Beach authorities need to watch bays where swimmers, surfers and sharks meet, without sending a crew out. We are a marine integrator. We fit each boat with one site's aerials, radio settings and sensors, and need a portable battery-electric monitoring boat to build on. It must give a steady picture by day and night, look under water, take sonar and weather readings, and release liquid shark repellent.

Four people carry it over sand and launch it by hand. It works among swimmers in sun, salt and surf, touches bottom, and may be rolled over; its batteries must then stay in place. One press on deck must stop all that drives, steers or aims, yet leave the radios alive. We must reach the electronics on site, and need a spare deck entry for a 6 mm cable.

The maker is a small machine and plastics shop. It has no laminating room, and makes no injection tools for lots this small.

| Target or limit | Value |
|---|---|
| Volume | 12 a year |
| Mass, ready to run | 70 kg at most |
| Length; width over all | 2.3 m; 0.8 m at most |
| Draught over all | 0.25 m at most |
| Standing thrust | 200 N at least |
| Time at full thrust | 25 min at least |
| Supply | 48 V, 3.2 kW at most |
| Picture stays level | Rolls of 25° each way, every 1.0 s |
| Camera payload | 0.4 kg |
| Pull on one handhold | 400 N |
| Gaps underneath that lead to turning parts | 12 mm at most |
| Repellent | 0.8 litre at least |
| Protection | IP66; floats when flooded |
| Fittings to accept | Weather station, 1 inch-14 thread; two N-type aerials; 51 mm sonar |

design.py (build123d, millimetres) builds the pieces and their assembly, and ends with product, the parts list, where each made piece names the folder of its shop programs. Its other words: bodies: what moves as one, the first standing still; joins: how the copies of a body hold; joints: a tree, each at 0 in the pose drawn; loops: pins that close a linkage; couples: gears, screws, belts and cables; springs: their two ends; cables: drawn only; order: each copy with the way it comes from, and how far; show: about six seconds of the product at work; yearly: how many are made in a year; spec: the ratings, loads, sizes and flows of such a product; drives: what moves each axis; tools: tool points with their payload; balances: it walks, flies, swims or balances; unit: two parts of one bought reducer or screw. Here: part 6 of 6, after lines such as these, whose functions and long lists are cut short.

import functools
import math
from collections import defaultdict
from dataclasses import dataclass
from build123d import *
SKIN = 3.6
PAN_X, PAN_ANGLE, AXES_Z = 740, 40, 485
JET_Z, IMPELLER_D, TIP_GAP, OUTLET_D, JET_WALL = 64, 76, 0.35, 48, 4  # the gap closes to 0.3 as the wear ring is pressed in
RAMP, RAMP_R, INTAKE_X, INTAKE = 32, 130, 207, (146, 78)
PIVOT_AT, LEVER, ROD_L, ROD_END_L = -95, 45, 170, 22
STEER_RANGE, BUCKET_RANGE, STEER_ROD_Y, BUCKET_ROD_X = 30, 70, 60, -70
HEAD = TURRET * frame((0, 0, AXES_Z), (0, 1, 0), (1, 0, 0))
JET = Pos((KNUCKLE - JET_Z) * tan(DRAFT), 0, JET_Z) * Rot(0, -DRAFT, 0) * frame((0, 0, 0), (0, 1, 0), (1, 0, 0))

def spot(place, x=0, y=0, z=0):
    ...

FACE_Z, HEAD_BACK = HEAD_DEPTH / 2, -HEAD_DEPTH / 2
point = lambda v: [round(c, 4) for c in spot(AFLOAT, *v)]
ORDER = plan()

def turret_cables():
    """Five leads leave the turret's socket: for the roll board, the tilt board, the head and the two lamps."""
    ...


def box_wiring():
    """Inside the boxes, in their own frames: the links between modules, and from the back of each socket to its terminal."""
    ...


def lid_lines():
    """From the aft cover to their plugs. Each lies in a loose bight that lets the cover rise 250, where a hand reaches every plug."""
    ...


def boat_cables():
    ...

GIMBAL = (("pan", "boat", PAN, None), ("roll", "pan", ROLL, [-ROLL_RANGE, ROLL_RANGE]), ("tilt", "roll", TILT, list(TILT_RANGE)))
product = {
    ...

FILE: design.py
    "drives": [
        # 0.1 N m at 1.8 A, and 0.26 at the board's limit of 4.7 A, by 100:1 at 70%. 200 degrees a second follow a roll of 30 degrees with a period of 0.95 s,
        # and take 19.2 V + 3.6 V at rated torque. No brake: gear and seal friction hold the head.
        *({"joint": name, "by": [f"Motor stator-{k}", f"Motor rotor-{k}"], "rated": 7, "peak": 18, "speed": 200} for k, (name, *_) in enumerate(GIMBAL, 1)),
        {"joint": "impeller", "by": ["Jet motor-1", "Jet motor shaft-1"], "rated": 4.8, "peak": 9, "speed": 36000},
        *({"joint": f"{name} servo", "by": [f"Servo-{k}", f"Servo horn-{k}"], "rated": 4, "peak": 7, "speed": 100} for k, name in enumerate(("steering", "bucket"), 1)),
        {"joint": "underwater pan", "by": ["Pan servo-1", "Pan servo output-1"], "rated": 0.2, "peak": 0.4, "speed": 26},
        {"joint": "underwater tilt", "by": ["Tilt servo-1", "Tilt servo output-1"], "rated": 0.08, "peak": 0.15, "speed": 12},
    ],
    "tools": [{"on": "Face plate-1", "at": point(spot(HEAD, z=FACE_Z)), "payload_kg": 0.4}],
    # Rails. 48 V, 100 A: two batteries on plugs, main fuse, isolator, contactor, motor controller, jet motor (three phases and a Hall lead), in single cores. Every other cable but the 24 V feed carries its own return.
    #   The deck socket charges both batteries with 10 A, through its own fuse and diode ahead of the isolator.
    # 24 V, 20 A, from its converter in two single cores of 2.5 mm2 to the distribution board, 16 A at most: pan, roll and tilt boards 1.8 A each (motor, thermistor and two encoders) on a 3 A fuse each, head 0.5 A, floodlamps 1.5 A,
    #   steering and bucket servos 3 A each, bilge and dosing pumps 1 A each, navigation lights and the coils, each of the last four on a fuse of its own. The board switches lamps, lights and pumps for the autopilot.
    # The slip ring's 8 power ways: roll, tilt, head, lamps, and their four returns; 4 of its 10 signal ways: CAN, and one Ethernet pair to the switch. Each 3 mm lead has two cores of 0.25 mm2 and one twisted pair.
    # In the head the video encoder gives the cameras 12 V and the inertial unit 5 V, and sends both videos and the inertial data down that pair.
    # 12 V, 10 A, from its converter to the computer, which feeds switch, radios, weather station, sonar and the underwater turret, with its servo bus and video. A relay in the control box switches that turret's 12 V.
    # 5 V, 0.5 A, from the distribution board to the autopilot and its leak probe.
    # The coils of contactor and both relays are fed through the stop button alone, and return through three transistors: for the autopilot's watchdog pulses, the command radio's run output and the run rail.
    #   The first relay, and a soft start behind it, feed the gimbal's drives and both servos, and the second feeds the underwater turret; the autopilot reads contactor and first relay back. After a stop all stay off until it arms them. Pumps, lamps, the head's cameras and radios stay alive.
    # The aft cover's lines end in keyed plugs on the boxes: both isolator cores, charge, stop, slip ring power, Ethernet, pan and arch; and the filler hose in a coupling on the tank.
    "cables": [*turret_cables(), *lid_lines(), *boat_cables(), *box_wiring()],
    "order": ORDER,
    "show": [
        {"move": {"pan": -PAN_ANGLE, "impeller": 720, "underwater tilt": 60}, "seconds": 1.2},
        {"light": True, "seconds": 0.3},
        {"move": {"pan": -130, "tilt": -35, "steering servo": 28, "impeller": 1440, "underwater pan": 120}, "seconds": 1.5},
        {"move": {"pan": -60, "roll": 28, "tilt": 30, "steering servo": -28, "impeller": 2160, "underwater pan": 240}, "seconds": 1.3},
        {"move": {"pan": 60, "roll": -28, "tilt": -60, "steering servo": 0, "bucket servo": BUCKET_RANGE, "impeller": 2880, "underwater tilt": 150}, "seconds": 1.5},
        {"move": {"pan": 0, "roll": 0, "tilt": 0, "bucket servo": 0, "impeller": 3240, "underwater pan": 360, "underwater tilt": 0}, "seconds": 1.2},
    ],
    "spec": {"grams": 55000, "volts": 48, "watts": 3200, "ip": 66,
             "flows": [{"of": "sea water", "bar": 1.5, "in": point((INTAKE_X, 0, SKIN + 4)), "out": point(spot(JET, 0, OUTLET_D / 2 - 5, PIVOT_AT + 35)), "bore": 12}],  # from behind the grate to ahead of the outlet's bars
             "loads": [{"on": "Handle-1", "newtons": 400, "way": [0, 0, 1]}, {"joint": "impeller", "newton_metres": 9}]},
}
